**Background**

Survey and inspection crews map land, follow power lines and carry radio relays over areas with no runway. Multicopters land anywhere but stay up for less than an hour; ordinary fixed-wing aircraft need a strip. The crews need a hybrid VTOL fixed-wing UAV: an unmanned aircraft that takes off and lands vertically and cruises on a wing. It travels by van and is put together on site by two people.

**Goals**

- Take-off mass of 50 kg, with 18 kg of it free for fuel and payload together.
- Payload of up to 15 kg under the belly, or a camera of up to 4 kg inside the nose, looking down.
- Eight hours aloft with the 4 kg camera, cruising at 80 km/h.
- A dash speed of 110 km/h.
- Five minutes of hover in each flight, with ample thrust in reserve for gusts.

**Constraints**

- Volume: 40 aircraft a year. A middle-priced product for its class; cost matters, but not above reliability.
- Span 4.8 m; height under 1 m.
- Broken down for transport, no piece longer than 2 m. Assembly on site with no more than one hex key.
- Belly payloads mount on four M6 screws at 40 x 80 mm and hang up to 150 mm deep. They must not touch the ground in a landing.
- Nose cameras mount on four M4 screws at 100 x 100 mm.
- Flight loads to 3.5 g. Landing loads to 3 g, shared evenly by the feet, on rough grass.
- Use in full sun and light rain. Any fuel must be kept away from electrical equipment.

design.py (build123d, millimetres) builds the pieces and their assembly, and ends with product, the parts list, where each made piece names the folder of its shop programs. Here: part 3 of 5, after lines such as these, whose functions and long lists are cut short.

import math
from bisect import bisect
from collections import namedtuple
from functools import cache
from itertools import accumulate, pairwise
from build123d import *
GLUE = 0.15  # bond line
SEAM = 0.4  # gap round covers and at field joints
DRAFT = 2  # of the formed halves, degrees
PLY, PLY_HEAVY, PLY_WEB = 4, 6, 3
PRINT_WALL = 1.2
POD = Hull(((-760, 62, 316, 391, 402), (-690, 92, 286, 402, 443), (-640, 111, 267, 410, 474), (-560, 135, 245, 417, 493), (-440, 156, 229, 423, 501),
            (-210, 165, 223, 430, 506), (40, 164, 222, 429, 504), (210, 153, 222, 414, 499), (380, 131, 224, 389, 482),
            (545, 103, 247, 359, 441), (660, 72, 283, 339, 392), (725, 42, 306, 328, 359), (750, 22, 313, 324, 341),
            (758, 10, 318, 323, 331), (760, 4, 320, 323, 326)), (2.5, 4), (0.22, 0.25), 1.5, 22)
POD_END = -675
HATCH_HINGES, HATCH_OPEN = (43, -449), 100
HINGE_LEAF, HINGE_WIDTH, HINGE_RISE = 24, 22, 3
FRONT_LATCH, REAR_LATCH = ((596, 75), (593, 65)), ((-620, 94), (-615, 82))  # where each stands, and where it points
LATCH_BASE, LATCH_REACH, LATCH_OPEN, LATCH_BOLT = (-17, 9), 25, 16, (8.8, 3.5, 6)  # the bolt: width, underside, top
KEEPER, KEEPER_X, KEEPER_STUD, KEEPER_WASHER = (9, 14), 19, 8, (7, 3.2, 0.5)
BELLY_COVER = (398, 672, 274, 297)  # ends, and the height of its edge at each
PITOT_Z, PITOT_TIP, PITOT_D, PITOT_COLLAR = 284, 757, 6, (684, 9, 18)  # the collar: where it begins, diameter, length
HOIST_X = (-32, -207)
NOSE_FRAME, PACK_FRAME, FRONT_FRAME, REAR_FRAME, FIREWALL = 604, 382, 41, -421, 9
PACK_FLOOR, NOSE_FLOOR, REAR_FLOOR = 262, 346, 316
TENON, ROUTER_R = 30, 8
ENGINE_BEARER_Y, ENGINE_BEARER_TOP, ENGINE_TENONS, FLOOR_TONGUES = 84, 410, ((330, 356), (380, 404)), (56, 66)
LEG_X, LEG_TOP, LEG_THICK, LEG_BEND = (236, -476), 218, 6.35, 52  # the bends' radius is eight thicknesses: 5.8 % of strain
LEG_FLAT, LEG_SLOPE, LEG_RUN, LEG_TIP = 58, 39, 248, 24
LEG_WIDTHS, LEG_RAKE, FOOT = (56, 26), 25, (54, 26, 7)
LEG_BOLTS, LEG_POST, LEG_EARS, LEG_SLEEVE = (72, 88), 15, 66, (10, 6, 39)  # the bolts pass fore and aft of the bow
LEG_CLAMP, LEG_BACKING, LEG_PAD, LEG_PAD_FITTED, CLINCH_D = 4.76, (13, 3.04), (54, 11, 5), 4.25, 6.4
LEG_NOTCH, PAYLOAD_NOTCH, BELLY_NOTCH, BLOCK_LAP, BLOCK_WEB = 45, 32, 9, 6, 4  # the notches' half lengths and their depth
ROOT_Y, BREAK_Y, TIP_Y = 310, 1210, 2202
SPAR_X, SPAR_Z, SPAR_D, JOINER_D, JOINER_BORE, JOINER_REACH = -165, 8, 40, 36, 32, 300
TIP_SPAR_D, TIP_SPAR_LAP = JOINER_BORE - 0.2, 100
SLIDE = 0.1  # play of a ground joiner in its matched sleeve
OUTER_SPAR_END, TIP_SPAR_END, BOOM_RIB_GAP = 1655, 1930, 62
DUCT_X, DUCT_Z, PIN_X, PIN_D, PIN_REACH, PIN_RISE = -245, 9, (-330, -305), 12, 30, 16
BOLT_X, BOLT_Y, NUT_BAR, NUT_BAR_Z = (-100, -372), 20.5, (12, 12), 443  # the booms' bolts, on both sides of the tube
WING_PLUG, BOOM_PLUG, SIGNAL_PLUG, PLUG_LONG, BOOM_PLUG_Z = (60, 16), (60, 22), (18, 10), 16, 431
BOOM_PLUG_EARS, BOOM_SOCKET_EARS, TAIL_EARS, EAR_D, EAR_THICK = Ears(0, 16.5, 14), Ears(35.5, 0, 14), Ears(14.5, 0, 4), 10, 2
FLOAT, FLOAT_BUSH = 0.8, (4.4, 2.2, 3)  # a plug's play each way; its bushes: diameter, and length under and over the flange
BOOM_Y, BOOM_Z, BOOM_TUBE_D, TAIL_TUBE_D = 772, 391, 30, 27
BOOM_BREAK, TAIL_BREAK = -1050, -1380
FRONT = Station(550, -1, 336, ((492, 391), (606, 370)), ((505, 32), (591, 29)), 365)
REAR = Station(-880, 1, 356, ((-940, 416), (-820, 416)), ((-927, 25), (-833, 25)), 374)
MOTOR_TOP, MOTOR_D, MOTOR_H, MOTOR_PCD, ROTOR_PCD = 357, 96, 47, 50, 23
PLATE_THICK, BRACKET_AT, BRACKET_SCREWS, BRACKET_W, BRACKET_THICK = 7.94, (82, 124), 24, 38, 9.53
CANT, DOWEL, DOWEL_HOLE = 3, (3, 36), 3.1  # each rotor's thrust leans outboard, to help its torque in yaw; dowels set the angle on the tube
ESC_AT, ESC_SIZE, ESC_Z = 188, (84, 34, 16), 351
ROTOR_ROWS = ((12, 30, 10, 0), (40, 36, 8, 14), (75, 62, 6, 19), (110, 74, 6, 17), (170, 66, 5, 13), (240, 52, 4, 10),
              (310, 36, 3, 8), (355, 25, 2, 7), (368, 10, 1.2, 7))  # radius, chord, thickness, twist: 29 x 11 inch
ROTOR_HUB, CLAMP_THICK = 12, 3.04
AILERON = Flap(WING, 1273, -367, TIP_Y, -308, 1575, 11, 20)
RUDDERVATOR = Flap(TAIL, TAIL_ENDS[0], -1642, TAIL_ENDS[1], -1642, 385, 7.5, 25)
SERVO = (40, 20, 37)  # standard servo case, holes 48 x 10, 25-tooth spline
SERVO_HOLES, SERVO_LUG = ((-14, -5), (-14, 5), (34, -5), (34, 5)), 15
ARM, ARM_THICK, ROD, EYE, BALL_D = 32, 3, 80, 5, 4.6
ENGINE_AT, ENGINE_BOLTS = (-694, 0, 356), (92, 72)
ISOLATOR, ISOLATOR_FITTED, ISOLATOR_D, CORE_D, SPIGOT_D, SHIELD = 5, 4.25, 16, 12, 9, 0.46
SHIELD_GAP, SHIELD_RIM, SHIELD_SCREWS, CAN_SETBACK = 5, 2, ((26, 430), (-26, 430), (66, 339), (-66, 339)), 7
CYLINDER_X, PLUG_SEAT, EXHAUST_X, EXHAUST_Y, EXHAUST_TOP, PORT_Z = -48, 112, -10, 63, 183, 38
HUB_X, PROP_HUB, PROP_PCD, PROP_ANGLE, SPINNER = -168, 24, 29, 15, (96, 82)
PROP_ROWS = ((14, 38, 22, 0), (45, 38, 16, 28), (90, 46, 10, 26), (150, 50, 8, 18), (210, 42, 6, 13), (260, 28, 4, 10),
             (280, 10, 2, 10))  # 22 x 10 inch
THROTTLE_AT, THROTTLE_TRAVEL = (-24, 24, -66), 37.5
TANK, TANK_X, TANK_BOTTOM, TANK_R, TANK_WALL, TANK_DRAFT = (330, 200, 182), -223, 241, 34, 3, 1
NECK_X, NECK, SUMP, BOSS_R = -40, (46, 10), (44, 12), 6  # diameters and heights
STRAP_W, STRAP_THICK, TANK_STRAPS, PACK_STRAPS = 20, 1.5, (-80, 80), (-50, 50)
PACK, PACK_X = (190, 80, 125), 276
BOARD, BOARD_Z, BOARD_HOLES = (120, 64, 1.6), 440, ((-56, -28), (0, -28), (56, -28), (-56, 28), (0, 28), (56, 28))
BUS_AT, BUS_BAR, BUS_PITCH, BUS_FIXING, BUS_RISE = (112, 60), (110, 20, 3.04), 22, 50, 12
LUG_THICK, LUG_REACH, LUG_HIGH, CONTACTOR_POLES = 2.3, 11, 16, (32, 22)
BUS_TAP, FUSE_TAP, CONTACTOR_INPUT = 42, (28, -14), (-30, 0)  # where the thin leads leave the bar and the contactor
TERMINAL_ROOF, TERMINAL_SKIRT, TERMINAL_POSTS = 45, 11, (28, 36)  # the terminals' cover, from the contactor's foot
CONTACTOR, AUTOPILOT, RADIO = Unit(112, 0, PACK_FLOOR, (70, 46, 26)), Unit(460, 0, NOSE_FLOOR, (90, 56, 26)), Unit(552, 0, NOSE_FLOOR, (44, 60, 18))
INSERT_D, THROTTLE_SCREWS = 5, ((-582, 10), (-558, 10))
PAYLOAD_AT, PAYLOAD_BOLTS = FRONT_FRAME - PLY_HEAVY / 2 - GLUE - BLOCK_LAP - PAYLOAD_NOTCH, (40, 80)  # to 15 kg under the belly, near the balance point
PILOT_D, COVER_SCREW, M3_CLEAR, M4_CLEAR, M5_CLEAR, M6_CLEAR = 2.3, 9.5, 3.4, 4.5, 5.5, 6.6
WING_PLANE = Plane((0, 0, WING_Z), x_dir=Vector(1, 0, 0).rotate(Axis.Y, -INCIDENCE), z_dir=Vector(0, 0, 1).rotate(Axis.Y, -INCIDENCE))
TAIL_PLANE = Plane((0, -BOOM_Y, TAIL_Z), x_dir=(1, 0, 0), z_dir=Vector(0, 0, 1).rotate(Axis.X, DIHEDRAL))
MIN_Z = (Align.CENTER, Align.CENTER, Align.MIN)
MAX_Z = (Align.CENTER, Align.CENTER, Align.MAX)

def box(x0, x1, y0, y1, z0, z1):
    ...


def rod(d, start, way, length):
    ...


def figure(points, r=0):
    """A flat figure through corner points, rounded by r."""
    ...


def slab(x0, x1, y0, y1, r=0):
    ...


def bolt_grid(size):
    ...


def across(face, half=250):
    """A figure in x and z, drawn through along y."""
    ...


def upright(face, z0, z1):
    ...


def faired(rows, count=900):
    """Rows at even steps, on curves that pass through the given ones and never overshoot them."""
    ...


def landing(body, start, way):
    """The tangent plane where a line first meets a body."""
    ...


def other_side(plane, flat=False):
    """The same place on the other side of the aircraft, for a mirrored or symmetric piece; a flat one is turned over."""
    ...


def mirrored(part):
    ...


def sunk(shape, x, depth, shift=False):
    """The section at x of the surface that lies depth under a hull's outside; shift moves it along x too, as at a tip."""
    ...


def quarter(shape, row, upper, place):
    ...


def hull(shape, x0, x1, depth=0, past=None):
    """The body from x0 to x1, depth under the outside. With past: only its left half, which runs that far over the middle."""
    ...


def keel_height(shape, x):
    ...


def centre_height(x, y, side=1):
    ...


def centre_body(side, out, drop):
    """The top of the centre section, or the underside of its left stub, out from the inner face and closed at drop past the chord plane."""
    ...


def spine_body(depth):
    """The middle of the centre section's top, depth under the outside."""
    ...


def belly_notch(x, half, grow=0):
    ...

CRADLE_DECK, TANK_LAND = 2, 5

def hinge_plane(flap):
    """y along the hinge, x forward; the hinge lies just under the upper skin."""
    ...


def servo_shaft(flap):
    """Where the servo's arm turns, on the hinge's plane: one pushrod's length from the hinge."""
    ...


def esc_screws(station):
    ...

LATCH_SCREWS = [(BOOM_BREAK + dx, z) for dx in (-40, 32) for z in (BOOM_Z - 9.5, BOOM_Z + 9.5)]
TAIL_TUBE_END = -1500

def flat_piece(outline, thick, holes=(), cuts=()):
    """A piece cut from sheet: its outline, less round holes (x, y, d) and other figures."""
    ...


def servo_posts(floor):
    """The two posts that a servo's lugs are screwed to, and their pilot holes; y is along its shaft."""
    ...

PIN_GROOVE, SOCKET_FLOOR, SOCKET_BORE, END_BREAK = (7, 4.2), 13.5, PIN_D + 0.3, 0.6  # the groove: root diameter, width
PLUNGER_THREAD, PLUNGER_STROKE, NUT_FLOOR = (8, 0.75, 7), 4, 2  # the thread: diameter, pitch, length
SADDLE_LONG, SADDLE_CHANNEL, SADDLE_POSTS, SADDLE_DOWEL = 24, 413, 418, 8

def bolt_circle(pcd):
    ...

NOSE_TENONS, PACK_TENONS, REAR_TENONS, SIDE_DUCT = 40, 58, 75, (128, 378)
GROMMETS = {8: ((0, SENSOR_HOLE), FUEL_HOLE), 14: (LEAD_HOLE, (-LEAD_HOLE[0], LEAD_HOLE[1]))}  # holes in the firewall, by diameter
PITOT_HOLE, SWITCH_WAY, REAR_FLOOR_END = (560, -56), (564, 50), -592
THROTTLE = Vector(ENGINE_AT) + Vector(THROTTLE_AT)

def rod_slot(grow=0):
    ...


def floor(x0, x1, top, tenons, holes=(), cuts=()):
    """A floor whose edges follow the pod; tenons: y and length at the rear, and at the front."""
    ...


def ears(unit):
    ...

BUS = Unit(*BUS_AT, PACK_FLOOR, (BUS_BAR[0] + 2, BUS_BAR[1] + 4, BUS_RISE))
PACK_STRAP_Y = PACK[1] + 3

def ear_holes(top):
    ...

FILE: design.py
def make_rear_floor():
    holes = [*ear_holes(REAR_FLOOR), *((x, y, INSERT_D + 0.1) for x, y in THROTTLE_SCREWS)]
    return floor(POD_END + FIREWALL, REAR_FRAME - PLY_HEAVY / 2, REAR_FLOOR, ((FLOOR_TONGUES[1] - TENON / 2, FIREWALL), (REAR_TENONS, PLY_HEAVY)), holes,
                 [slab(POD_END - 20, REAR_FLOOR_END, -FLOOR_TONGUES[0], FLOOR_TONGUES[0], 14)])


@cache
def hoist_places():
    """On the spine, in the wing's coordinates."""
    tops = [[Vector(x + dx, 0, centre_height(x + dx, 0) + POD.wall + 0.1) for dx in (-6, 0, 6)] for x in HOIST_X]
    return [Plane(middle, x_dir=front - rear, z_dir=(front - rear).cross(Vector(0, 1, 0))) for rear, middle, front in tops]


def make_hoist_beam():
    """Carries the two lifting eyes down to the wing joiner."""
    front, rear = HOIST_X[0] + 12, HOIST_X[1] - 12
    with BuildPart() as beam:
        add(across(figure([(rear, 90), (rear, 40), (SPAR_X - 20, SPAR_Z), (SPAR_X + 20, SPAR_Z), (front, 30), (front, 90)]), 2.5))
        add([rod(20, place.from_local_coords((0, 0, 5)), -place.z_dir, 26) for place in hoist_places()])
        add(spine_body(POD.wall + GLUE), mode=Mode.INTERSECT)
        add(rod(JOINER_D + 8, (SPAR_X, -10, SPAR_Z), (0, 1, 0), 20))
        add(rod(JOINER_D + 2 * GLUE, (SPAR_X, -12, SPAR_Z), (0, 1, 0), 24), mode=Mode.SUBTRACT)
        add([rod(7, place.origin, -place.z_dir, 17) for place in hoist_places()], mode=Mode.SUBTRACT)
    return beam.part


# ---------------------------------------------------------------- legs

def belly_block(x, half, web_x, web_top, gusset_y, gusset_half):
    """Fills its notch in the belly. Its web takes the load up to a floor or a frame and to the pod's sides; two gussets brace the web."""
    lap, keel = half + BLOCK_LAP, keel_height(POD, x)
    outside, inside, hollow = (hull(POD, x - lap - 7, x + lap + 7, depth) for depth in (0, POD.wall + GLUE, POD.wall + GLUE + 2))
    web = box(x + web_x - BLOCK_WEB / 2, x + web_x + BLOCK_WEB / 2, -170, 170, 200, web_top)
    corners = [(x - gusset_half, 200), (x + gusset_half, 200), (x + gusset_half, keel + 20), (x + web_x, web_top - 3), (x - gusset_half, keel + 20)]
    gussets = [Pos(0, side * gusset_y) * across(figure(corners), BLOCK_WEB / 2) for side in (1, -1)]
    lining, (aft, fore) = hull(POD, x - lap - 7, x + lap + 7, POD.wall), (Vector(end, 250, keel_height(POD, end) + BELLY_NOTCH) for end in (x - half, x + half))
    edge = [landing(lining, (aft + fore) / 2 + (fore - aft) * (1 - ROUTER_R / half) * k / 6, (0, -1, 0)).origin for k in range(-3, 4)]
    root = figure([(p.X, side * (p.Y - SEAM)) for side in (1, -1) for p in edge[::side]])  # the rebates for the pod's edges end square, so that the powder comes out
    with BuildPart() as block:
        add(outside & (Pos(0, 0, -SEAM) * across(belly_notch(x, half, -SEAM))).fuse(upright(root, 200, max(p.Z for p in edge) + 1)))
        add(inside & box(x - lap, x + lap, -170, 170, 200, keel_height(POD, x - lap) + 18).fuse(web, *gussets))
        add(hollow.cut(web, *gussets), mode=Mode.SUBTRACT)
    return block.part


PAYLOAD_PAD = (28, 52, round(keel_height(POD, PAYLOAD_AT)) - 1)  # half length, half width, height
LEG_POSTS = LEG_TOP - LEG_THICK - LEG_PAD_FITTED  # where they end, and the clamps begin
BACKING_Z = LEG_POSTS + LEG_SLEEVE[2]


def make_payload_block():
    """It gives a flat pad for four M6 inserts."""
    (long, wide, pad_z), lap = PAYLOAD_PAD, PAYLOAD_NOTCH + BLOCK_LAP
    bolts = [(PAYLOAD_AT + x, y, pad_z) for x, y in bolt_grid(PAYLOAD_BOLTS)]
    with BuildPart() as block:
        add(belly_block(PAYLOAD_AT, PAYLOAD_NOTCH, lap - BLOCK_WEB / 2, PACK_FLOOR, PAYLOAD_BOLTS[1] / 2, lap))
        add(upright(slab(PAYLOAD_AT - long, PAYLOAD_AT + long, -wide, wide, 5), pad_z, pad_z + 6))
        add([rod(15, bolt, (0, 0, 1), 19) for bolt in bolts])
        add([rod(7, bolt, (0, 0, 1), 16) for bolt in bolts], mode=Mode.SUBTRACT)
    return block.part


def leg_block(x, web_x, floor_top):
    """The bow rocks on two ridges, between four posts, so that its bending never reaches the bolts: a landing only presses it up against the ridges."""
    (long, wide), keel = LEG_BOLTS, keel_height(POD, x)
    posts = [(x + dx, y, LEG_POSTS) for dx, y in bolt_grid(LEG_BOLTS)]
    with BuildPart() as block:
        add(belly_block(x, LEG_NOTCH, web_x, floor_top - PLY - GLUE, wide / 2, long / 2 - LEG_POST / 2 + 0.5))
        add([box(x - long / 2, x + long / 2, y - BLOCK_WEB / 2, y + BLOCK_WEB / 2, LEG_TOP, BACKING_Z) for y in (wide / 2, -wide / 2)])
        add(box(x + web_x - BLOCK_WEB / 2, x + web_x + BLOCK_WEB / 2, -wide / 2, wide / 2, LEG_TOP + 5, keel + 6))
        add([rod(LEG_POST, post, (0, 0, 1), LEG_SLEEVE[2]) for post in posts])
        add([rod(LEG_SLEEVE[0] + 2 * GLUE, post, (0, 0, 1), LEG_SLEEVE[2]) for post in posts], mode=Mode.SUBTRACT)
        with BuildSketch(Plane.XY.offset(BACKING_Z)), Locations((x - long / 2, 0), (x + long / 2, 0)):
            SlotCenterToCenter(wide, LEG_BACKING[0] + 0.6, 90)
        extrude(amount=8, mode=Mode.SUBTRACT)
    return block.part


def make_front_leg_block():
    return leg_block(LEG_X[0], 4, PACK_FLOOR)


def make_rear_leg_block():
    return leg_block(LEG_X[1], -4, REAR_FLOOR)


def link(pitch, width, thick, hole):
    """A flat bar along x with round ends and a hole in each."""
    return flat_piece(SlotCenterToCenter(pitch, width).face(), thick, [(side * pitch / 2, 0, hole) for side in (1, -1)])


def make_leg_clamp():
    """Two bolts draw it solid on their sleeves, and it presses the bow on its ridge through the pad."""
    return link(LEG_BOLTS[0], LEG_POST, LEG_CLAMP, M5_CLEAR)


def make_leg_backing():
    """It lies on two posts inside the belly, with a clinch nut in each hole."""
    return link(LEG_BOLTS[1], *LEG_BACKING, CLINCH_D)


def make_leg_sleeve():
    return sleeve(*LEG_SLEEVE)


def make_leg_pad():
    long, wide, thick = LEG_PAD
    return flat_piece(slab(-long / 2, long / 2, -wide / 2, wide / 2, 2), thick)


def leg_plane(side):
    """The underside of a leg where it leaves its bend: x forward, y along the leg on the left, against it on the right."""
    normal = Vector(0, 0, 1).rotate(Axis.X, -side * LEG_SLOPE)
    return Plane(Vector(0, side * LEG_FLAT, -LEG_THICK - LEG_BEND) + normal * LEG_BEND, x_dir=(1, 0, 0), z_dir=normal)


def leg_outline(side, start=0):
    root, tip = (w / 2 for w in LEG_WIDTHS)
    edge = [(0, root, 0), (LEG_RAKE, tip, LEG_RUN), (LEG_RAKE, tip, LEG_RUN + LEG_TIP)]
    return [(x + w, side * (start + y)) for x, w, y in edge] + [(x - w, side * (start + y)) for x, w, y in edge[::-1]]


FOOT_SCREW = LEG_RUN + LEG_TIP - 11


def leg_middle():
    """The flat between the bends has no holes; its ears lie between the posts and keep it from sliding sideways."""
    with BuildSketch() as middle:
        Rectangle(LEG_EARS, LEG_BOLTS[1])
        with Locations(*bolt_grid(LEG_BOLTS)):
            Circle((LEG_BOLTS[0] - LEG_WIDTHS[0]) / 2, mode=Mode.SUBTRACT)
        Rectangle(LEG_WIDTHS[0], 2 * LEG_FLAT)
    return middle.sketch


def make_leg_bow():
    middle = leg_middle()
    with BuildPart() as bow:
        extrude(middle, -LEG_THICK)
        for side in (1, -1):
            with BuildSketch(Plane.XZ.offset(-side * LEG_FLAT)):
                Rectangle(LEG_WIDTHS[0], LEG_THICK, align=(Align.CENTER, Align.MAX))
            revolve(axis=Axis((0, side * LEG_FLAT, -LEG_THICK - LEG_BEND), (-side, 0, 0)), revolution_arc=LEG_SLOPE)
            with BuildSketch(leg_plane(side)):
                Polygon(*leg_outline(side)[::side], align=None)
                with Locations((LEG_RAKE, side * FOOT_SCREW)):
                    Circle(M5_CLEAR / 2, mode=Mode.SUBTRACT)
            extrude(amount=LEG_THICK)
    return bow.part


FOOT_BOLT = Plane(Pos(0, 0, LEG_TOP) * leg_plane(1).location * Pos(0, FOOT_SCREW, 0))
FOOT_Y, FOOT_WALL = round(FOOT_BOLT.origin.Y) + 16, 3


def make_foot():
    """A shoe on the end of a leg; it stands on the floor at z = 0."""
    sleeve = Plane(Pos(0, -FOOT_Y, 0) * FOOT_BOLT.location)
    with BuildPart() as foot:
        with BuildSketch():
            SlotOverall(*FOOT[:2])
        extrude(amount=FOOT[2])
        fillet(foot.edges().group_by(Axis.Z)[-1], 3)
        with BuildSketch():
            RectangleRounded(24, 14, 5)
        extrude(amount=sleeve.origin.Z - 6)
        add(box(-LEG_WIDTHS[1] / 2 - FOOT_WALL, LEG_WIDTHS[1] / 2 + FOOT_WALL, -10, 22, -FOOT_WALL, LEG_THICK + FOOT_WALL).moved(sleeve.location))
        add([box(-LEG_WIDTHS[1] / 2 - 0.4, LEG_WIDTHS[1] / 2 + 0.4, -12, 11.4, -0.2, LEG_THICK + 0.2).moved(sleeve.location),
             rod(M5_CLEAR, sleeve.from_local_coords((0, 0, -6)), sleeve.z_dir, 20)], mode=Mode.SUBTRACT)
    return foot.part


# ---------------------------------------------------------------- tank, engine mount and electrics, all

def tank_body(depth=0):
    """The neck stands on top, over the fuel; the sump lies in the middle of the bottom."""
    high = TANK[2] / 2 - depth
    with BuildPart() as body:
        with BuildSketch():
            RectangleRounded(TANK[0] - 2 * depth, TANK[1] - 2 * depth, TANK_R + 8 - depth)
        extrude(amount=high, taper=TANK_DRAFT)
        fillet(body.edges().group_by(Axis.Z)[-1], TANK_R - depth)
        mirror(about=Plane.XY)
        for x, side, (d, long) in ((NECK_X, 1, NECK), (0, -1, SUMP)):
            with BuildSketch(Plane((x, 0, side * high), z_dir=(0, 0, side))):
                Circle(d / 2 - depth)
            extrude(amount=long, taper=DRAFT)
            outward = Axis((0, 0, 0), (0, 0, side))
            if depth:
                fillet(body.edges(Select.LAST).sort_by(outward)[0], depth)
            fillet(body.edges().group_by(outward)[-1], BOSS_R - depth)
    return body.part


STOPPER_D, STOPPER_TUBES = 25, 7


def make_tank():
    with BuildPart() as tank:
        add(tank_body())
        add([tank_body(TANK_WALL), rod(STOPPER_D, (NECK_X, 0, TANK[2] / 2), (0, 0, 1), NECK[1])], mode=Mode.SUBTRACT)
    return tank.part

SPIGOT, SPIGOT_BORE, SPIGOT_BREAK = 2 * ISOLATOR_FITTED + FIREWALL, 5.3, 0.3
STANDOFF, ENGINE_WASHER = POD_END - ENGINE_AT[0] - ISOLATOR_FITTED, (15, 5.3, 1.2)


def make_engine_standoff():
    """The bolt tightens on its spigot, whose length sets the isolators' squeeze: 7 kN put 210 MPa on the tip."""
    with BuildPart() as standoff:
        Cylinder(ISOLATOR_D / 2, STANDOFF, align=MIN_Z)
        Cylinder(SPIGOT_D / 2, STANDOFF + SPIGOT, align=MIN_Z)
        chamfer(standoff.edges().group_by(Axis.Z)[0], END_BREAK)
        chamfer(standoff.edges().group_by(Axis.Z)[-1], SPIGOT_BREAK)
        Cylinder(SPIGOT_BORE / 2, STANDOFF + SPIGOT, align=MIN_Z, mode=Mode.SUBTRACT)
    return standoff.part


def make_isolator():
    return flat_piece(Face(Wire.make_circle(ISOLATOR_D / 2)), ISOLATOR, [(0, 0, SPIGOT_D)])


def make_heat_shield():
    """Bright sheet that stands off the firewall, and hides it and the edge of the skin from the mufflers."""
    row = sunk(POD, POD_END, -SHIELD_RIM)
    outline = Face(Wire([quarter(POD, row, upper, lambda y, z: Vector(side * y, z)) for upper, side in ((False, 1), (True, 1), (True, -1), (False, -1))]))
    holes = [*((y, ENGINE_AT[2] + z, ISOLATOR_D + 3) for y, z in bolt_grid(ENGINE_BOLTS)), *((y, z, d + 1) for d, places in GROMMETS.items() for y, z in places)]
    return flat_piece(outline, SHIELD, [*holes, *((y, z, 3.2) for y, z in SHIELD_SCREWS)], [rod_slot()])


THROTTLE_SERVO, THROTTLE_TAB = THROTTLE + Vector(ROD, 0, 0), 4


def make_throttle_bracket():
    """Screwed down on the rear floor, so that it lifts out through the hatch with its servo; y runs along the servo's shaft."""
    edge, top = REAR_FLOOR_END - THROTTLE_SERVO.X - 0.5, REAR_FLOOR - THROTTLE_SERVO.Z
    screws = [(x - THROTTLE_SERVO.X, y - THROTTLE_SERVO.Y) for x, y in THROTTLE_SCREWS]
    posts, pilots = servo_posts(-SERVO[1] / 2 + 1)
    with BuildPart() as bracket:
        add(posts)
        add([box(x0, x1, -SERVO_LUG - 10, -SERVO_LUG, 0, SERVO[1] / 2 + 6) for x0, x1 in ((-18, -10.3), (30.3, 38))])
        add(across(figure([(-18, SERVO[1] / 2 + 0.3), (edge, SERVO[1] / 2 + 0.3), (edge, top + THROTTLE_TAB), (28, top + THROTTLE_TAB), (-18, SERVO[1] / 2 + 6)]), 5).moved(Pos(0, -SERVO_LUG - 5, 0)))
        add(box(edge - 10, screws[1][0] + 7, -SERVO_LUG - 10, screws[1][1] + 7, top, top + THROTTLE_TAB))
        add([*pilots, *(rod(M3_CLEAR, (x, y, top), (0, 0, 1), THROTTLE_TAB) for x, y in screws)], mode=Mode.SUBTRACT)
    return bracket.part


def bus_terminals():
    """One for each lead: left wing, right wing, left pack, right pack."""
    return [((k - 1.5) * BUS_PITCH, 0) for k in range(4)]


def make_bus_bar():
    """The negative pole. Each lug is clamped to it by a screw and nut of its own."""
    holes = [*((x, y, M6_CLEAR) for x, y in bus_terminals()), *((side * BUS_FIXING, 0, M3_CLEAR) for side in (1, -1))]
    return flat_piece(slab(-BUS_BAR[0] / 2, BUS_BAR[0] / 2, -BUS_BAR[1] / 2, BUS_BAR[1] / 2, 3), BUS_BAR[2], holes)


def make_bus_holder():
    """It carries the bar and keeps the nuts from turning; its wall stands between the poles, and carries their cover."""
    length, width, _ = BUS.size
    flats, high = NUTS[6]
    with BuildPart() as holder:
        Box(length, width, 2, align=MIN_Z)
        Box(length + 20, 12, 2, align=MIN_Z)
        with Locations(*bus_terminals()):
            Cylinder(8.5, BUS_RISE, align=MIN_Z)
            with Locations((0, 0, 2)):
                Cylinder(3.5, BUS_RISE, align=MIN_Z, mode=Mode.SUBTRACT)
        with BuildSketch(Plane.XY.offset(BUS_RISE)), Locations(*bus_terminals()):
            RegularPolygon(flats / 2 + 0.2, 6, major_radius=False)
        extrude(amount=-high - 0.3, mode=Mode.SUBTRACT)
        with Locations((BUS_FIXING, 0), (-BUS_FIXING, 0)):
            Cylinder(4, BUS_RISE, align=MIN_Z)
            Cylinder(PILOT_D / 2, BUS_RISE, align=MIN_Z, mode=Mode.SUBTRACT)
        with Locations(*((x - BUS.x, 0) for x, _ in ears(BUS))):
            Cylinder(1.7, 6, mode=Mode.SUBTRACT)
        x, y = TERMINAL_POSTS[0], TERMINAL_POSTS[1] - BUS.y
        add([box(-x - 4, x + 4, y - 4, -width / 2, 0, 2), box(-CONTACTOR.size[0] / 2, CONTACTOR.size[0] / 2, y - 0.75, y + 0.75, 0, TERMINAL_ROOF)])
        with Locations((x, y, TERMINAL_ROOF), (-x, y, TERMINAL_ROOF)):
            Cylinder(3.75, TERMINAL_ROOF, align=MAX_Z)
            Cylinder(PILOT_D / 2, COVER_SCREW, align=MAX_Z, mode=Mode.SUBTRACT)
    return holder.part


def lug_places():
    """From the contactor's foot: its four plus lugs, then the bar's four minus lugs."""
    plus = [Pos(x, y, CONTACTOR.size[2]) * Rot(0, 0, math.copysign(90, y)) for x, y in bolt_grid(CONTACTOR_POLES)]
    return plus + [Pos(x, BUS.y, BUS_RISE + BUS_BAR[2]) * Rot(0, 0, angle) for (x, _), angle in zip(bus_terminals(), (-90, -90, 90, -90))]


def terminal_posts():
    return [(side * TERMINAL_POSTS[0], TERMINAL_POSTS[1]) for side in (1, -1)]


def make_terminal_cover():
    """It hides every terminal of the lift supply. The leads pass through its roof, so that it slides up them and cannot be left off."""
    stem, bar, neck = CONTACTOR.size[0] / 2 + 2, BUS.size[0] / 2 + 1, TERMINAL_POSTS[1] + 5
    half = [(stem, -28), (stem, neck), (bar, neck), (bar, BUS.y + 18)]
    plan = figure([*half, *((-x, y) for x, y in half[::-1])], 3)
    leads = [tuple((lug * Pos(LUG_REACH, 0)).position)[:2] for lug in lug_places()]
    with BuildPart() as lid:
        with BuildSketch(Plane.XY.offset(TERMINAL_SKIRT)):
            add(plan)
            offset(amount=PRINT_WALL)
        extrude(amount=TERMINAL_ROOF + PRINT_WALL - TERMINAL_SKIRT)
        add(upright(plan, 0, TERMINAL_ROOF), mode=Mode.SUBTRACT)
        for d, places in ((9, leads), (4, [FUSE_TAP, CONTACTOR_INPUT, (BUS_TAP, BUS.y), (-BUS_TAP, BUS.y)]), (3.3, terminal_posts())):
            add([rod(d, (x, y, TERMINAL_ROOF), (0, 0, 1), PRINT_WALL) for x, y in places], mode=Mode.SUBTRACT)
    return lid.part


def make_lead_hanger():
    """A hook that is bonded to a wing bearer, whose lower edge is its origin. The leads are tied into it, clear of the tank and the pod's side."""
    with BuildPart() as hanger:
        with BuildSketch(Plane.YZ):
            add(slab(0, 36, -52, 40, 8))
            add([slab(2, 34, -50, 38, 6), slab(2, 40, -12, 40), slab(0, 40, 16, 40)], mode=Mode.SUBTRACT)
        extrude(amount=6, both=True)
    return hanger.part


BOARD_RISE = 9


def make_board_tray():
    with BuildPart() as tray:
        with BuildSketch():
            RectangleRounded(BOARD[0] + 4, BOARD[1] + 4, 5)
            with Locations((-BOARD[0] / 4, 0), (BOARD[0] / 4, 0)):
                RectangleRounded(34, 38, 6, mode=Mode.SUBTRACT)
        extrude(amount=2)
        with Locations(*BOARD_HOLES):
            Cylinder(3.2, BOARD_RISE, align=MIN_Z)
            Cylinder(PILOT_D / 2, BOARD_RISE, align=MIN_Z, mode=Mode.SUBTRACT)
    return tray.part


def make_servo_board():
    with BuildPart() as board:
        with BuildSketch():
            Rectangle(*BOARD[:2])
            with Locations(*BOARD_HOLES):
                Circle(1.6, mode=Mode.SUBTRACT)
        extrude(amount=BOARD[2])
    return board.part


# ---------------------------------------------------------------- bought parts

CAP_HEADS = {3: (5.5, 2.5), 4: (7, 3), 5: (8.5, 4), 6: (10, 5)}  # ISO 4762: head, key
BUTTON_HEADS = {4: (7.6, 2.2, 2.5), 5: (9.5, 2.75, 3), 6: (10.5, 3.3, 4)}  # ISO 7380: head, height, key
NUTS = {3: (5.5, 4), 5: (8, 6.2), 6: (10, 5.2), 8: (13, 4), 12: (18, 6)}  # across flats, height; to M5 with a nylon insert


def keyed_screw(d, length, profile, key):
    top = max(z for _, z in profile)
    with BuildPart() as screw:
        with BuildSketch(Plane.XZ):
            Polygon((0, -length), (0.38 * d, -length), (d / 2, 0.12 * d - length), (d / 2, 0), *profile, (0, top), align=None)
        revolve(axis=Axis.Z)
        with BuildSketch(Plane.XY.offset(top)):
            RegularPolygon(key / 2, 6, major_radius=False)
        extrude(amount=-0.55 * top, mode=Mode.SUBTRACT)
    return screw.part


@cache
def cap_screw(d, length):
    head, key = CAP_HEADS[d]
    return keyed_screw(d, length, ((head / 2, 0), (head / 2, 0.9 * d), (0.45 * head, d)), key)


@cache
def button_screw(d, length):
    head, high, key = BUTTON_HEADS[d]
    return keyed_screw(d, length, ((head / 2, 0), (head / 2, 0.15 * high), (0.42 * head, 0.55 * high), (0.22 * head, high)), key)


@cache
def tapping_screw(length):
    with BuildPart() as screw:
        with BuildSketch(Plane.XZ):
            Polygon((0, -length), (0.3, -length), (1.45, 2.3 - length), (1.45, 0), (2.75, 0), (2.75, 1.4), (1.8, 2.4), (0, 2.4), align=None)
        revolve(axis=Axis.Z)
        with BuildSketch(Plane.XY.offset(2.4)):
            Rectangle(2.8, 0.7)
            Rectangle(0.7, 2.8)
        extrude(amount=-1.2, mode=Mode.SUBTRACT)
    return screw.part


@cache
def nut(d):
    flats, high = NUTS[d]
    with BuildPart() as part:
        with BuildSketch():
            RegularPolygon(flats / 2, 6, major_radius=False)
        extrude(amount=high * (1 if d > 5 else 0.7))
        Cylinder(0.46 * flats, high, align=MIN_Z)
        Cylinder(d / 2, high, align=MIN_Z, mode=Mode.SUBTRACT)
    return part.part


@cache
def sleeve(outside, bore, length, align=MIN_Z):
    with BuildPart() as part:
        Cylinder(outside / 2, length, align=align)
        Cylinder(bore / 2, length, align=align, mode=Mode.SUBTRACT)
    return part.part


@cache
def dowel(d, length):
    with BuildPart() as pin:
        Cylinder(d / 2, length, align=MIN_Z)
        chamfer(pin.edges().filter_by(GeomType.CIRCLE), d / 10)
    return pin.part


def telescoping(outside, bore, length, inner):
    """A tube whose ends are chamfered to enter another (inner), or to take one."""
    with BuildPart() as tube:
        add(sleeve(outside, bore, length))
        chamfer(tube.edges().filter_by(GeomType.CIRCLE).group_by(SortBy.RADIUS)[-1 if inner else 0], round(0.3 * (outside - bore), 1))
    return tube.part


BOOM_TUBE_LONG = FRONT.x - BRACKET_AT[0] + 7 - BOOM_BREAK
BRACKET_X = [s.x + s.way * d for s in (FRONT, REAR) for d in BRACKET_AT]
DOWEL_X = [*BRACKET_X, *(x + SADDLE_DOWEL for x in BOLT_X), DUCT_X]


def make_boom_tube():
    """Its only holes are the dowels', level, where lift does not strain it. Full thrust puts 160 MPa in it at the front saddle."""
    with BuildPart() as tube:
        add(telescoping(BOOM_TUBE_D, TAIL_TUBE_D + SLIDE, BOOM_TUBE_LONG, False))
        with Locations(*((0, 0, x - BOOM_BREAK) for x in DOWEL_X)):
            Cylinder(DOWEL_HOLE / 2, 2 * BOOM_TUBE_D, rotation=(90, 0, 0), mode=Mode.SUBTRACT)
    return tube.part


@cache
def disc(d, thick):
    with BuildPart() as part:
        Cylinder(d / 2, thick, align=MIN_Z)
    return part.part


def make_plunger():
    """Its spring is inside; z points out of the wing."""
    d, _, long = PLUNGER_THREAD
    with BuildPart() as body:
        with BuildSketch():
            RegularPolygon(5, 6, major_radius=False)
        extrude(amount=9)
        Cylinder(d / 2, long, align=MAX_Z)
        Cylinder(2.03, 20, mode=Mode.SUBTRACT)
        with Locations((0, 0, -2.2)):
            Cylinder(3, 5.2 + PLUNGER_STROKE, align=MIN_Z, mode=Mode.SUBTRACT)
    return body.part


def make_plunger_pin():
    tip = PIN_GROOVE[0] / 2 + 0.3 - SOCKET_FLOOR
    with BuildPart() as pin:
        with BuildSketch(Plane.XZ):
            Polygon((0, tip), (1.7, tip), (2, tip + 0.3), (2, -2), (2.9, -2), (2.9, 3), (2, 3), (2, 9), (4, 9), (4, 12), (7, 14), (7, 16), (6, 17), (0, 17), align=None)
        revolve(axis=Axis.Z)
    return pin.part


def ear_spots(ears):
    return [(side * ears.x, side * ears.y) for side in (1, -1)]


def ear_seats(ears, male):
    """The back of each ear, facing the joint."""
    return [Pos(x, y, SEAM + ears.depth + EAR_THICK) * HEAD_DOWN if male else Pos(x, y, -ears.depth - EAR_THICK) for x, y in ear_spots(ears)]


def connector(size, male, ears=None):
    """One half of a keyed blind-mate plug, with its lead-in; the joint's face lies at z = 0. A male half with ears floats on its bushes."""
    with BuildPart() as half:
        with Locations((0, 0, SEAM if male else 0)):
            Box(*size, PLUG_LONG, align=MIN_Z if male else MAX_Z)
        if ears:
            with BuildSketch(Plane.XY.offset(SEAM + ears.depth if male else -ears.depth - EAR_THICK)):
                SlotCenterPoint((0, 0), ears[:2], EAR_D)
                with Locations(*ear_spots(ears)):
                    Circle(FLOAT_BUSH[0] / 2 + FLOAT if male else M3_CLEAR / 2, mode=Mode.SUBTRACT)
            extrude(amount=EAR_THICK)
        with BuildSketch(Plane.XY.offset(SEAM)):
            Trapezoid(size[0] - 3.2 - 0.3 * male, size[1] - 3.2 - 0.3 * male, 80)
        extrude(amount=-6.5 + 0.5 * male, mode=Mode.ADD if male else Mode.SUBTRACT)
        ends = half.faces().sort_by(Axis.Z)
        chamfer(ends[0].edges() if male else ends[-1].inner_wires()[0].edges(), 0.8)
    return half.part


@cache
def make_float_bush():
    d, under, over = FLOAT_BUSH
    with BuildPart() as bush:
        Cylinder(d / 2, over, align=MIN_Z)
        with Locations((0, 0, under)):
            Cylinder(4, over - under, align=MIN_Z)
        Cylinder(1.55, over, align=MIN_Z, mode=Mode.SUBTRACT)
    return bush.part


def make_clinch_nut():
    with BuildPart() as clinch:
        Cylinder(4.35, 2, align=MIN_Z)
        Cylinder(CLINCH_D / 2, 0.9, align=MAX_Z)
        Cylinder(2.5, 6, mode=Mode.SUBTRACT)
    return clinch.part


def make_motor_stator():
    """The base lies at z = 0 and the motor hangs below it."""
    with BuildPart() as stator:
        Cylinder(35, 4, align=MAX_Z)
        Cylinder(16, 32, align=MAX_Z)
        with Locations((0, 0, -4)), Locations(*bolt_circle(MOTOR_PCD)):
            Cylinder(4.5, 5, align=MAX_Z)
        with BuildSketch(Plane.XY.offset(-13)):
            Circle(32)
            Circle(27, mode=Mode.SUBTRACT)
            with PolarLocations(36.5, 24):
                Rectangle(10.6, 5.6)  # wound teeth
            with PolarLocations(21, 6):
                Rectangle(14, 4)
        extrude(amount=-17)
        Cylinder(10.5, 32, align=MAX_Z, mode=Mode.SUBTRACT)
        Cylinder(12, 9, align=MAX_Z, mode=Mode.SUBTRACT)
        with Locations((0, 0, -26)):
            Cylinder(12, 6, align=MAX_Z, mode=Mode.SUBTRACT)
        with Locations(*bolt_circle(MOTOR_PCD)):
            Cylinder(2, 9, align=MAX_Z, mode=Mode.SUBTRACT)
    return stator.part


MOTOR_BEARINGS = (-9, -32)  # 6901, 12 x 24 x 6


def make_motor_bell():
    r = MOTOR_D / 2
    with BuildPart() as bell:
        with BuildSketch(Plane.XZ):
            Polygon((0, -1), (7.5, -1), (7.5, -2.9), (5.98, -2.9), (5.98, -32.1), (7.5, -32.1), (7.5, -34), (17, -34), (19, -37), (r - 2, -37), (r - 2, -31), (r - 5, -31),
                    (r - 5, -12), (r - 2, -12), (r - 2, -6), (r, -6), (r, -37), (r - 4, -41), (18, -41), (18, -MOTOR_H), (5, -MOTOR_H), (5, -MOTOR_H - 8), (0, -MOTOR_H - 8), align=None)
        revolve(axis=Axis.Z)
        with Locations((0, 0, -39)), PolarLocations(31, 6):
            Cylinder(10, 6, mode=Mode.SUBTRACT)
        with Locations((0, 0, -MOTOR_H)), Locations(*bolt_circle(ROTOR_PCD)):
            Cylinder(2, 13, align=MIN_Z, mode=Mode.SUBTRACT)
    return bell.part


@cache
def propeller(rows, hub_d, hub_high, pcd, bolt):
    """Two blades along x on a hub about z; it pulls toward +z when it turns about +z."""
    sections = [Wire([Edge.make_ellipse(chord / 2, thick / 2, Plane((r, -max(chord - 30, 0) / 4, 0), x_dir=Vector(0, 1, 0).rotate(Axis.X, twist), z_dir=(1, 0, 0)))])
                for r, chord, thick, twist in faired(rows, 40)]
    blade = Solid.make_loft(sections)
    with BuildPart() as part:
        Cylinder(hub_d / 2, hub_high)
        add([blade, blade.rotate(Axis.Z, 180)])
        Cylinder(5.05, hub_high, mode=Mode.SUBTRACT)
        with Locations(*bolt_circle(pcd)):
            Cylinder(bolt / 2 + 0.15, 2 * hub_high, mode=Mode.SUBTRACT)
    return part.part


def make_rotor():
    return propeller(ROTOR_ROWS, 38, ROTOR_HUB, ROTOR_PCD, 4)


def make_pusher_propeller():
    return mirrored(propeller(PROP_ROWS, 48, PROP_HUB, PROP_PCD, 5))


def clamp_plate(d, thick, pcd, bolt):
    return flat_piece(Face(Wire.make_circle(d / 2)), thick, [(0, 0, 10.2), *((x, y, bolt + 0.5) for x, y in bolt_circle(pcd))])


def make_rotor_clamp():
    return clamp_plate(38, CLAMP_THICK, ROTOR_PCD, 4)


def make_speed_controller():
    length, width, high = ESC_SIZE
    with BuildPart() as esc:
        Box(length, width, high, align=MIN_Z)
        fillet(esc.edges().group_by(Axis.Z)[-1], 2)
        with Locations(*((x - FRONT.x - FRONT.way * ESC_AT, y) for x, y in esc_screws(FRONT))):
            Box(11, 9, 2, align=MIN_Z)
            Cylinder(1.65, 6, mode=Mode.SUBTRACT)
        with GridLocations(0, 4, 1, 5):
            Box(length - 24, 1.4, 3, align=MAX_Z)  # heat sink
    return esc.part


def make_servo_case():
    """The shaft is z, and the arm lies on z = 0."""
    with BuildPart() as case:
        with Locations((10, 0, -5)):
            Box(*SERVO, align=MAX_Z)
        fillet(case.edges().filter_by(Axis.Z), 1.5)
        with Locations((10, 0, -SERVO_LUG)):
            Box(55, 18, 2.5, align=MIN_Z)
        with Locations((0, 0, -5)):
            Cylinder(7, 4, align=MIN_Z)
        Cylinder(3.05, 9, align=MAX_Z, mode=Mode.SUBTRACT)
        with Locations(*((x, y, -SERVO_LUG) for x, y in SERVO_HOLES)):
            Cylinder(1.7, 8, mode=Mode.SUBTRACT)
    return case.part


def make_lever():
    """A servo's arm on its splined shaft; the throttle's lever has the same sizes."""
    with BuildPart() as lever:
        with BuildSketch():
            Circle(5.5)
            Polygon((0, -5), (ARM, -3.5), (ARM, 3.5), (0, 5), align=None)
            with Locations((ARM, 0)):
                Circle(3.5)
                Circle(1.5, mode=Mode.SUBTRACT)
        extrude(amount=ARM_THICK)
        Cylinder(3, 8.9, align=MAX_Z)
    return lever.part


def make_pushrod():
    with BuildPart() as pushrod:
        add(rod(3, (6, 0, 0), (1, 0, 0), ROD - 12))
        add([rod(4.6, (3, 0, 0), (1, 0, 0), 14), rod(4.6, (ROD - 3, 0, 0), (-1, 0, 0), 14)])
        with Locations((0, 0), (ROD, 0)):
            Cylinder(4, EYE - 0.3)
            Cylinder(BALL_D / 2 + 0.03, EYE, mode=Mode.SUBTRACT)
    return pushrod.part


def port_bolts(side):
    return [(CYLINDER_X, side * (EXHAUST_Y + dy)) for dy in (-16, 16)]


def make_crankcase():
    """Flat twin with its generator and carburettor; the mounting face is x = 0, the crankshaft runs along -x."""
    back, (tx, ty, tz) = (-1, 0, 0), THROTTLE_AT
    with BuildPart() as engine:
        with BuildSketch(Plane.YZ):
            RectangleRounded(ENGINE_BOLTS[0] + 16, ENGINE_BOLTS[1] + 16, 8)
        extrude(amount=-12)
        add([rod(66, (-10, 0, 0), back, 84), rod(98, (-92, 0, 0), back, 58), rod(104, (-118, 0, 0), back, 5), rod(56, (-34, 0, 30), back, 70)])
        add([box(-46, -13, -18, ty - 1, tz - 12, -25), rod(26, (-46, 0, tz + 2), back, 16)])  # carburettor
        for side in (1, -1):
            add(rod(46, (CYLINDER_X, 0, 0), (0, side, 0), PLUG_SEAT))
            with BuildSketch(*(Plane.XZ.offset(-side * (57 + 6.5 * k)) for k in range(9))), Locations((CYLINDER_X, 0)):
                RectangleRounded(68, 66, 14)
            extrude(amount=1.2, both=True)
            add([box(CYLINDER_X + dx - 1.2, CYLINDER_X + dx + 1.2, side * 109, side * 126, -30 + abs(dx) / 3, 30 - abs(dx) / 3) for dx in (-26, -19, -12, 12, 19, 26)])
            add(box(CYLINDER_X - 11, CYLINDER_X + 11, side * (EXHAUST_Y - 22), side * (EXHAUST_Y + 22), 15, PORT_Z))
            add([rod(10, (CYLINDER_X, side * PLUG_SEAT, 0), (0, -side, 0), 10), rod(14, (CYLINDER_X, side * EXHAUST_Y, PORT_Z), (0, 0, -1), 25),
                 *(rod(5, (x, y, PORT_Z), (0, 0, -1), 13) for x, y in port_bolts(side)), rod(38, (CYLINDER_X, 0, 0), (0, side, 0), 102)], mode=Mode.SUBTRACT)
        add([rod(54, (-18, 0, 0), back, 60), rod(17.1, (-4, 0, 0), back, 150), rod(6.1, (tx, ty, tz), (0, -1, 0), 9), rod(18, (-63, 0, tz + 2), (1, 0, 0), 24),
             box(1, -13, ty - 2, ty + 14, tz + ARM - 14, tz + ARM + 8), *(rod(5, (0, y, z), back, 12) for y, z in bolt_grid(ENGINE_BOLTS))], mode=Mode.SUBTRACT)
    return engine.part


def make_crankshaft():
    """With its starter ring and propeller flange; z points aft from the engine's mounting face."""
    hub = -HUB_X
    with BuildPart() as crank:
        with BuildSketch(Plane.XZ):
            Polygon((0, 4.1), (8.5, 4.1), (8.5, 30), (25, 30), (25, 66), (8.5, 66), (8.5, 150.1), (24, 150.1), (24, hub - 8), (58, hub - 8), (58, hub - 2), (24, hub - 2), (24, hub),
                    (5, hub), (5, hub + 52), (0, hub + 52), align=None)
        revolve(axis=Axis.Z)
        with Locations((0, 0, hub - 5)), PolarLocations(40, 8):
            Cylinder(12, 8, mode=Mode.SUBTRACT)
        with Locations((0, 0, hub)), Locations(*bolt_circle(PROP_PCD)):
            Cylinder(2.5, 16, align=MAX_Z, mode=Mode.SUBTRACT)
        with Locations((0, 0, hub + 52)):
            Cylinder(2.5, 18, align=MAX_Z, mode=Mode.SUBTRACT)
    return crank.part


def make_muffler():
    """Flange, can, and upright pipe in its clamp; the origin is the middle of the exhaust port."""
    x, top = EXHAUST_X - CYLINDER_X, EXHAUST_TOP - PORT_Z
    can = x - CAN_SETBACK
    with BuildPart() as part:
        Box(22, 44, 5, align=MIN_Z)
        add([box(-10, can, -10, 10, 4, 26), rod(40, (can, 0, 9), (0, 0, 1), 42), rod(32, (x - 2.5, 0, 50), (0, 0, 1), 12), rod(26, (x, 0, 50), (0, 0, 1), top - 50)])
        add([rod(29, (x, 0, 64), (0, 0, 1), 9), box(x - 21, x - 13, -5, 5, 64.5, 72.5), rod(4, (x - 17.5, -10, 68.5), (0, 1, 0), 20), rod(6.5, (x - 17.5, -9, 68.5), (0, 1, 0), 4)])
        add([box(-7, can, -7, 7, 11, 23), rod(14, (0, 0, 0), (0, 0, 1), 14), rod(37, (can, 0, 10.5), (0, 0, 1), 39), rod(22, (x, 0, 45), (0, 0, 1), top)], mode=Mode.SUBTRACT)
        with Locations((0, 16), (0, -16)):
            Cylinder(M5_CLEAR / 2, 12, mode=Mode.SUBTRACT)
    return part.part


def make_spark_plug():
    with BuildPart() as plug:
        Cylinder(5, 9, align=MAX_Z)
        with BuildSketch():
            RegularPolygon(7, 6, major_radius=False)
        extrude(amount=8)
        Cylinder(5, 22, align=MIN_Z)
    return plug.part


SPINNER_PLATE, PROP_WASHER = 4.76, 4.76
SPINNER_WALL, SPINNER_SKIRT, BLADE_SLOT = 1.5, 3.2, 44
REGISTER_D, PLATE_BORE, DRIVE_LUG, LUG_RELIEF = SPINNER[0] - 2 * SPINNER_WALL - 0.05, 10.05, BLADE_SLOT - 0.2, (40.5, 6.35)  # the reliefs beside the lugs: place, diameter


def spinner_disc(bore):
    windows = [(*tuple(Vector(34.5, 0).rotate(Axis.Z, 60 * k))[:2], 17) for k in range(6)]
    return flat_piece(Face(Wire.make_circle(SPINNER[0] / 2)), SPINNER_PLATE, [(0, 0, bore), *windows, *((x, y, M5_CLEAR) for x, y in bolt_circle(PROP_PCD))])


def make_spinner_plate():
    """Its step centres the spinner's skirt; two lugs fill the blade slots, and take the starter's torque."""
    blank, (x, d) = spinner_disc(PLATE_BORE), LUG_RELIEF
    with BuildPart() as plate:
        add(blank)
        with BuildSketch(Plane.XY.offset(SPINNER_PLATE / 2)):
            Circle(SPINNER[0] / 2 + 1)
            Circle(REGISTER_D / 2, mode=Mode.SUBTRACT)
            Rectangle(2 * SPINNER[0], DRIVE_LUG, mode=Mode.SUBTRACT)
            with GridLocations(2 * x + d, DRIVE_LUG + d, 2, 2):
                SlotCenterToCenter(d, d)
        extrude(amount=-SPINNER_SKIRT, mode=Mode.SUBTRACT)
    return plate.part


def make_propeller_washer():
    return clamp_plate(44, PROP_WASHER, PROP_PCD, 5)


def make_spinner():
    r, long = SPINNER[0] / 2, SPINNER[1]
    with BuildPart() as cone:
        with BuildSketch(Plane.XZ):
            with BuildLine():
                Spline((r, 0), (0.8 * r, 0.45 * long), (7, long))
                Polyline((7, long), (5, long), (5, long - 5), (2.65, long - 5), (2.65, long - 9), (12, long - 9))
                Spline((12, long - 9), (0.8 * r - 1.6, 0.45 * long), (r - SPINNER_WALL, 0))
                Polyline((r - SPINNER_WALL, 0), (r - SPINNER_WALL, -SPINNER_SKIRT), (r, -SPINNER_SKIRT), (r, 0))
            make_face()
        revolve(axis=Axis.Z)
        Box(3 * r, BLADE_SLOT, 2 * (PROP_HUB + 2), mode=Mode.SUBTRACT)
    return cone.part


def grommet(d):
    """Its sleeve lines the firewall and the heat shield."""
    with BuildPart() as bush:
        Cylinder(d / 2 + 0.3, FIREWALL + SHIELD_GAP + 2, align=MAX_Z)
        Cylinder(d / 2 + 2, 1.5, align=MIN_Z)
        Cylinder(d / 2 - 1.2, 4 * FIREWALL, mode=Mode.SUBTRACT)
    return bush.part


def make_stopper():
    """Rubber bung with pick-up, vent and filler tubes, drawn as its screw swells it; z points out of the tank."""
    with BuildPart() as stopper:
        Cylinder(1.1 * STOPPER_D / 2, 10, align=MAX_Z)
        Cylinder(16, 4, align=MIN_Z)
        with PolarLocations(STOPPER_TUBES, 3):
            Cylinder(2.5, 18, align=MIN_Z)
            Cylinder(1.5, 60, mode=Mode.SUBTRACT)
    return stopper.part


def panel_fitting(long, bore):
    """An M12 filler valve or socket: its flange lies on z = 0, outside."""
    with BuildPart() as fitting:
        Cylinder(6, long, align=MAX_Z)
        Cylinder(9, 5, align=MIN_Z)
        chamfer(fitting.edges().group_by(Axis.Z)[-1], 1)
        with Locations((0, 0, 5)):
            Cylinder(bore / 2, 9, align=MAX_Z, mode=Mode.SUBTRACT)
    return fitting.part


def make_vent_nipple():
    with BuildPart() as nipple:
        Cylinder(3, 30)
        Cylinder(5, 2, align=MIN_Z)
        Cylinder(1.75, 30, mode=Mode.SUBTRACT)
    return nipple.part


def nut_behind(place, r=NUTS[12][0] / math.sqrt(3)):
    """Where a nut or washer of this radius meets the hollow face of the pod, behind a fitting."""
    lining, inward = hull(POD, place.origin.X - 40, place.origin.X + 40, POD.wall), Plane(place.offset(-POD.wall).location * Rot(180, 0, 0))
    corners = [Vector(r, 0).rotate(Axis.Z, 60 * k) for k in range(6)]
    return inward.offset(0.02 + max(skin_under(lining, inward, corner.X, corner.Y) for corner in corners)).location


def make_lug():
    """Right-angle crimp lug."""
    with BuildPart() as lug:
        with BuildSketch():
            Circle(6)
            Rectangle(LUG_REACH, 9, align=(Align.MIN, Align.CENTER))
            Circle(3.2, mode=Mode.SUBTRACT)
        extrude(amount=LUG_THICK)
        add(rod(9, (LUG_REACH, 0, 0), (0, 0, 1), LUG_HIGH))
        add(rod(6, (LUG_REACH, 0, 4), (0, 0, 1), LUG_HIGH), mode=Mode.SUBTRACT)
    return lug.part


PACK_SOCKET, PACK_PLUG = (17 - PACK[0] / 2, 0, PACK[2]), (18, 34, 24)


def plug_nose():
    with BuildPart() as nose:
        with BuildSketch():
            Trapezoid(PACK_PLUG[1] - 4, PACK_PLUG[0] - 4, 80, rotation=90)
        extrude(amount=-12)
    return nose.part


def make_pack():
    with BuildPart() as pack:
        Box(*PACK, align=MIN_Z)
        fillet(pack.edges(), 4)
        add(Pos(PACK_SOCKET) * plug_nose(), mode=Mode.SUBTRACT)
    return pack.part


def make_pack_plug():
    with BuildPart() as plug:
        Box(*PACK_PLUG, align=MIN_Z)
        fillet(plug.edges().filter_by(Axis.Z), 3)
        add(plug_nose())
    return plug.part


def make_cord_eye():
    with BuildPart() as eye:
        Box(40, 10, 1.5, align=MIN_Z)
        add(rod(9, (0, -2, 5.5), (0, 1, 0), 4))
        add(rod(4, (0, -2, 5.5), (0, 1, 0), 4), mode=Mode.SUBTRACT)
    return eye.part


CLIP_RISE = 9.5


def make_lead_clip():
    with BuildPart() as clip:
        Box(40, 10, 1.5, align=MIN_Z)
        add(rod(17, (-4, 0, CLIP_RISE), (1, 0, 0), 8))
        add(rod(14, (-4, 0, CLIP_RISE), (1, 0, 0), 8), mode=Mode.SUBTRACT)
    return clip.part


def bedded(shell, start, way):
    """The place of an eye or a clip on the hollow face of a shell."""
    plane = landing(shell, start, way)
    return plane.offset(0.1 + max(skin_under(shell, plane, x, y) for x in (-20, 0, 20) for y in (-5, 5))).location


def strap(inside):
    with BuildPart() as band:
        with BuildSketch(Plane.YZ):
            add(inside)
            offset(amount=STRAP_THICK)
            add(inside, mode=Mode.SUBTRACT)
        extrude(amount=STRAP_W / 2, both=True)
    return band.part


def make_pack_strap():
    return strap(slab(-PACK_STRAP_Y, PACK_STRAP_Y, -PLY - 0.02, PACK[2] + 0.02, 0.5))


def make_tank_strap():
    loop = slab(-TANK[1] / 2 - 0.1, TANK[1] / 2 + 0.1, -CRADLE_DECK - 0.02, TANK[2] + 0.02)
    for end, r in ((-1, TANK_R), (0, TANK_R + 4)):
        loop = loop.fillet_2d(r, loop.vertices().group_by(Axis.Y)[end])
    return strap(loop)


def boxed(unit):
    """A cased electric unit with two ears."""
    with BuildPart() as case:
        Box(*unit.size, align=MIN_Z)
        fillet(case.edges().filter_by(Axis.Z), 4)
        chamfer(case.edges().group_by(Axis.Z)[-1], 1.5)
        Box(unit.size[0] + 20, 12, 2, align=MIN_Z)
        with Locations(*((x - unit.x, 0) for x, _ in ears(unit))):
            Cylinder(1.7, 6, mode=Mode.SUBTRACT)
    return case.part


def make_contactor():
    """Two M6 terminals on each side of its switch: the packs' in front, the wings' behind."""
    with BuildPart() as case:
        add(boxed(CONTACTOR))
        with Locations((0, 0, CONTACTOR.size[2])), Locations(*bolt_grid(CONTACTOR_POLES)):
            Cylinder(3, 12, align=MAX_Z, mode=Mode.SUBTRACT)
    return case.part


def make_arming_switch():
    with BuildPart() as switch:
        Cylinder(6, 22, align=MAX_Z)
        Cylinder(9, 3, align=MIN_Z)
        Cylinder(6, 5, align=MIN_Z)
        chamfer(switch.edges().group_by(Axis.Z)[-1], 1)
    return switch.part


def make_patch_antenna():
    with BuildPart() as antenna:
        Box(25, 25, 4, align=MIN_Z)
        Box(20, 20, 8, align=MIN_Z)
    return antenna.part


PITOT_ROOT = BELLY_COVER[1] - 38


def make_pitot():
    with BuildPart() as tube:
        add(sleeve(PITOT_D, 2, PITOT_TIP - PITOT_ROOT))
        chamfer(tube.edges().group_by(Axis.Z)[-1].sort_by(SortBy.RADIUS)[-1], 1.5)
    return tube.part


def make_led():
    with BuildPart() as led:
        Cylinder(2.5, 8.6, align=MIN_Z)
        fillet(led.edges().group_by(Axis.Z)[-1], 2.4)
        Cylinder(2.9, 1, align=MIN_Z)
        Box(3, 0.5, 4, align=MAX_Z)
    return led.part


def make_lifting_eye():
    with BuildPart() as eye:
        with BuildSketch():
            Ellipse(19, 6.5)
        extrude(amount=1.5)
        Cylinder(3, 13, align=MAX_Z)
        with BuildSketch(Plane.XZ), Locations((0, 4.5)):
            Circle(4.5)
            Circle(2.2, mode=Mode.SUBTRACT)
        extrude(amount=1.5, both=True)
    return eye.part


def hatch_hinge(moving):
    """The pin is y; the hatch's leaf points along +x, and its heel stops it when open."""
    side, low, third = 1 if moving else -1, -HINGE_RISE, HINGE_WIDTH / 6
    with BuildPart() as leaf:
        add(box(side * 3.2, side * HINGE_LEAF, -HINGE_WIDTH / 2, HINGE_WIDTH / 2, low, low + 1.2))
        for y0, y1 in ((-third + 0.1, third - 0.1),) if moving else ((third, 3 * third), (-3 * third, -third)):
            add([rod(5, (0, y0, 0), (0, 1, 0), y1 - y0), box(0, side * 4, y0, y1, low + 0.6, low + 1.8)])
        if moving:
            add(box(-7, 0, -third + 0.1, third - 0.1, low + 1.22, low + 2.4).rotate(Axis.Y, HATCH_OPEN))
        add(rod(2 + 0.1 * moving, (0, -HINGE_WIDTH / 2, 0), (0, 1, 0), HINGE_WIDTH), mode=Mode.SUBTRACT if moving else Mode.ADD)
    return leaf.part


@cache
def hatch_skin(front):
    return hull(POD, 20, 650) if front else spine_body(0)


@cache
def hinge_place(front):
    """Its pin is y, and x points along the hatch; the rear one in the wing's coordinates."""
    rear, ahead = (landing(hatch_skin(front), (HATCH_HINGES[not front] + dx, 0.01, 600), (0, 0, -1)).origin for dx in (-8, 8))
    way = Vector(ahead.X - rear.X, 0, ahead.Z - rear.Z).normalized()
    up = way.cross(Vector(0, 1, 0))
    return Plane(Vector(HATCH_HINGES[not front], 0, (rear.Z + ahead.Z) / 2) + up * (HINGE_RISE + GLUE), x_dir=way if front else -way, z_dir=up)


@cache
def latch_place(front):
    shell = hatch_skin(front) if front else centre_body(1, POD.wall, 5)
    base, aim = (landing(shell, (x, y, 600), (0, 0, -1)) for x, y in (FRONT_LATCH if front else REAR_LATCH))
    way = aim.origin - base.origin
    plane = Plane(base.origin, x_dir=way - base.z_dir * way.dot(base.z_dir), z_dir=base.z_dir)
    return plane.offset(0.08 + max(skin_under(shell, plane, x, y) for x in (*LATCH_BASE, 0) for y in (-6.5, 0, 6.5)))


def skin_under(shell, plane, x, y):
    return plane.to_local_coords(landing(shell, plane.from_local_coords((x, y, 9)), -plane.z_dir).origin).Z


def make_latch_base():
    """The housing of a sprung slide bolt; the bolt's knob runs in the slot on top."""
    wide, low, high = LATCH_BOLT
    with BuildPart() as base:
        add(box(*LATCH_BASE, -6.5, 6.5, 0, high + 1))
        add([box(*LATCH_BASE, -wide / 2 - 0.1, wide / 2 + 0.1, low - 0.05, high + 0.05), box(1 - LATCH_OPEN, 5, -3.1, 3.1, high, high + 1)], mode=Mode.SUBTRACT)
    return base.part


def make_latch_bolt():
    """It slides across the hatch's lift, which therefore cannot open it."""
    wide, low, high = LATCH_BOLT
    with BuildPart() as bolt:
        add(box(-10, LATCH_REACH, -wide / 2, wide / 2, low, high))
        chamfer(bolt.edges().filter_by(Axis.Y).group_by(Axis.X)[-1], 0.6)
        add(box(1, 5, -3, 3, high, high + 3))
    return bolt.part


@cache
def keeper_place(front):
    latch = latch_place(front)
    skin = landing(hatch_skin(front), latch.from_local_coords((KEEPER_X, 0, 9)), -latch.z_dir)
    return Plane(skin.origin, x_dir=latch.x_dir - skin.z_dir * latch.x_dir.dot(skin.z_dir), z_dir=skin.z_dir).offset(GLUE if front else 0.05)


def latch_keeper(front):
    """A crowned strike that stands wholly on the hatch; the bolt passes its crown by 6. The front hatch's has a stud, and a nut behind the skin."""
    (long, wide), place = KEEPER, keeper_place(front)
    bolt, r = latch_place(front).offset(LATCH_BOLT[1] - 0.05), long / 2 - 0.5
    ends = (bolt.to_local_coords(place.from_local_coords((0, side * LATCH_BOLT[0] / 2, 0))) for side in (1, -1))
    rise = math.floor(20 * (r - (r + max(end.Z for end in ends)) / bolt.z_dir.dot(place.z_dir))) / 20
    with BuildPart() as keeper:
        with BuildSketch(Plane.XZ):
            with Locations((0, rise - r)):
                Circle(r)
            Rectangle(2 * r, abs(rise - r) + 0.01, align=(Align.CENTER, Align.MIN))
            Rectangle(long, 1, align=(Align.CENTER, Align.MIN))
            Rectangle(long, long, align=(Align.CENTER, Align.MAX), mode=Mode.SUBTRACT)
        extrude(amount=wide / 2, both=True)
        if front:
            Cylinder(1.5, KEEPER_STUD, align=MAX_Z)
    return keeper.part


def latch_holes():
    return [(x - BOOM_BREAK, z - BOOM_Z) for x, z in LATCH_SCREWS]

def make_boom_latch():
    """Draw latch, shut, on the tail's side; the boom's joint lies at x = 0."""
    with BuildPart() as latch:
        add([box(-46, -6, -13, 13, 0, 1.2), box(-34, -4, -6, 6, 1, 6.5)])
        add([rod(2.4, (-16, y, 4.5), (1, 0, 0), 42) for y in (-7, 7)] + [rod(2.4, (x, -8.5, 4.5), (0, 1, 0), 17) for x in (-15, 25.2)])
        with Locations(*latch_holes()[:2]):
            Cylinder(1.65, 4, mode=Mode.SUBTRACT)
    return latch.part


def make_boom_keeper():
    with BuildPart() as keeper:
        add([box(12, 38, -13, 13, 0, 1.2), box(16, 24, -4, 4, 1, 7)])
        with Locations(*latch_holes()[2:]):
            Cylinder(1.65, 4, mode=Mode.SUBTRACT)
    return keeper.part


# ---------------------------------------------------------------- where everything stands

UP, DOWN, AHEAD, AFT, LEFT, RIGHT = (0, 0, 1), (0, 0, -1), (1, 0, 0), (-1, 0, 0), (0, 1, 0), (0, -1, 0)
ON_WING, HEAD_DOWN = WING_PLANE.location, Rot(180, 0, 0)
OUTER_SPAR, TAIL_TUBE = (BREAK_Y - JOINER_REACH, OUTER_SPAR_END), (TAIL_TUBE_END + 1, BOOM_BREAK + 150)
TIP_SPAR = (OUTER_SPAR_END - TIP_SPAR_LAP, TIP_SPAR_END)


def facing(origin, z_dir, x_dir=None):
    return Plane(origin, x_dir=x_dir, z_dir=z_dir).location


def pair(place, flat=False):
    """A place on the left, and its like on the right."""
    return [place, other_side(Plane(place), flat).location]


def pairs(places, flat=False):
    """All the places on the left, then all on the right."""
    return [pair(place, flat)[side] for side in (0, 1) for place in places]


def tail_pair(place, flat=False):
    return pair(TAIL_PLANE.location * place, flat)[::-1]


def within(outer, inner):
    return [a * b for a in outer for b in inner]


def spots(points, z=0):
    return [Pos(x, y, z) for x, y in points]


def heads(planes):
    return [plane.location * Pos(0, 0, 0.3) for plane in planes]


def rib_place(y):
    return Plane.XZ.offset(-y).location


def frame_place(x):
    return Plane.YZ.offset(x).location


def on_flaps(place, flat=False):
    """place(flap) at the left and right aileron, then at the left and right ruddervator."""
    return pair(ON_WING * place(AILERON), flat) + tail_pair(place(RUDDERVATOR), flat)


def linkage(flap, x, y, z):
    """A place in a servo's linkage: x from the hinge (0) to the servo's shaft (1), y and z from there."""
    shaft = servo_shaft(flap)
    return hinge_plane(flap).location * Pos(x * shaft.X, shaft.Y + y, x * shaft.Z + z)


def at(places, piece):
    return [place * piece for place in places]


if __name__ == "__main__":
    HERE = Location()
    booms = [Pos(0, BOOM_Y, 0), Pos(0, -BOOM_Y, 0)]
    tail = tail_pair(HERE)
    stations = [(boom, station) for station in (FRONT, REAR) for boom in booms]
    hands = [math.copysign(1, boom.position.Y) for boom, _ in stations]
    axes = [boom * Pos(s.x, 0, BOOM_Z) * Rot(-hand * CANT, 0, 0) for (boom, s), hand in zip(stations, hands)]
    motors = within(axes, [Pos(0, 0, MOTOR_TOP - BOOM_Z)])
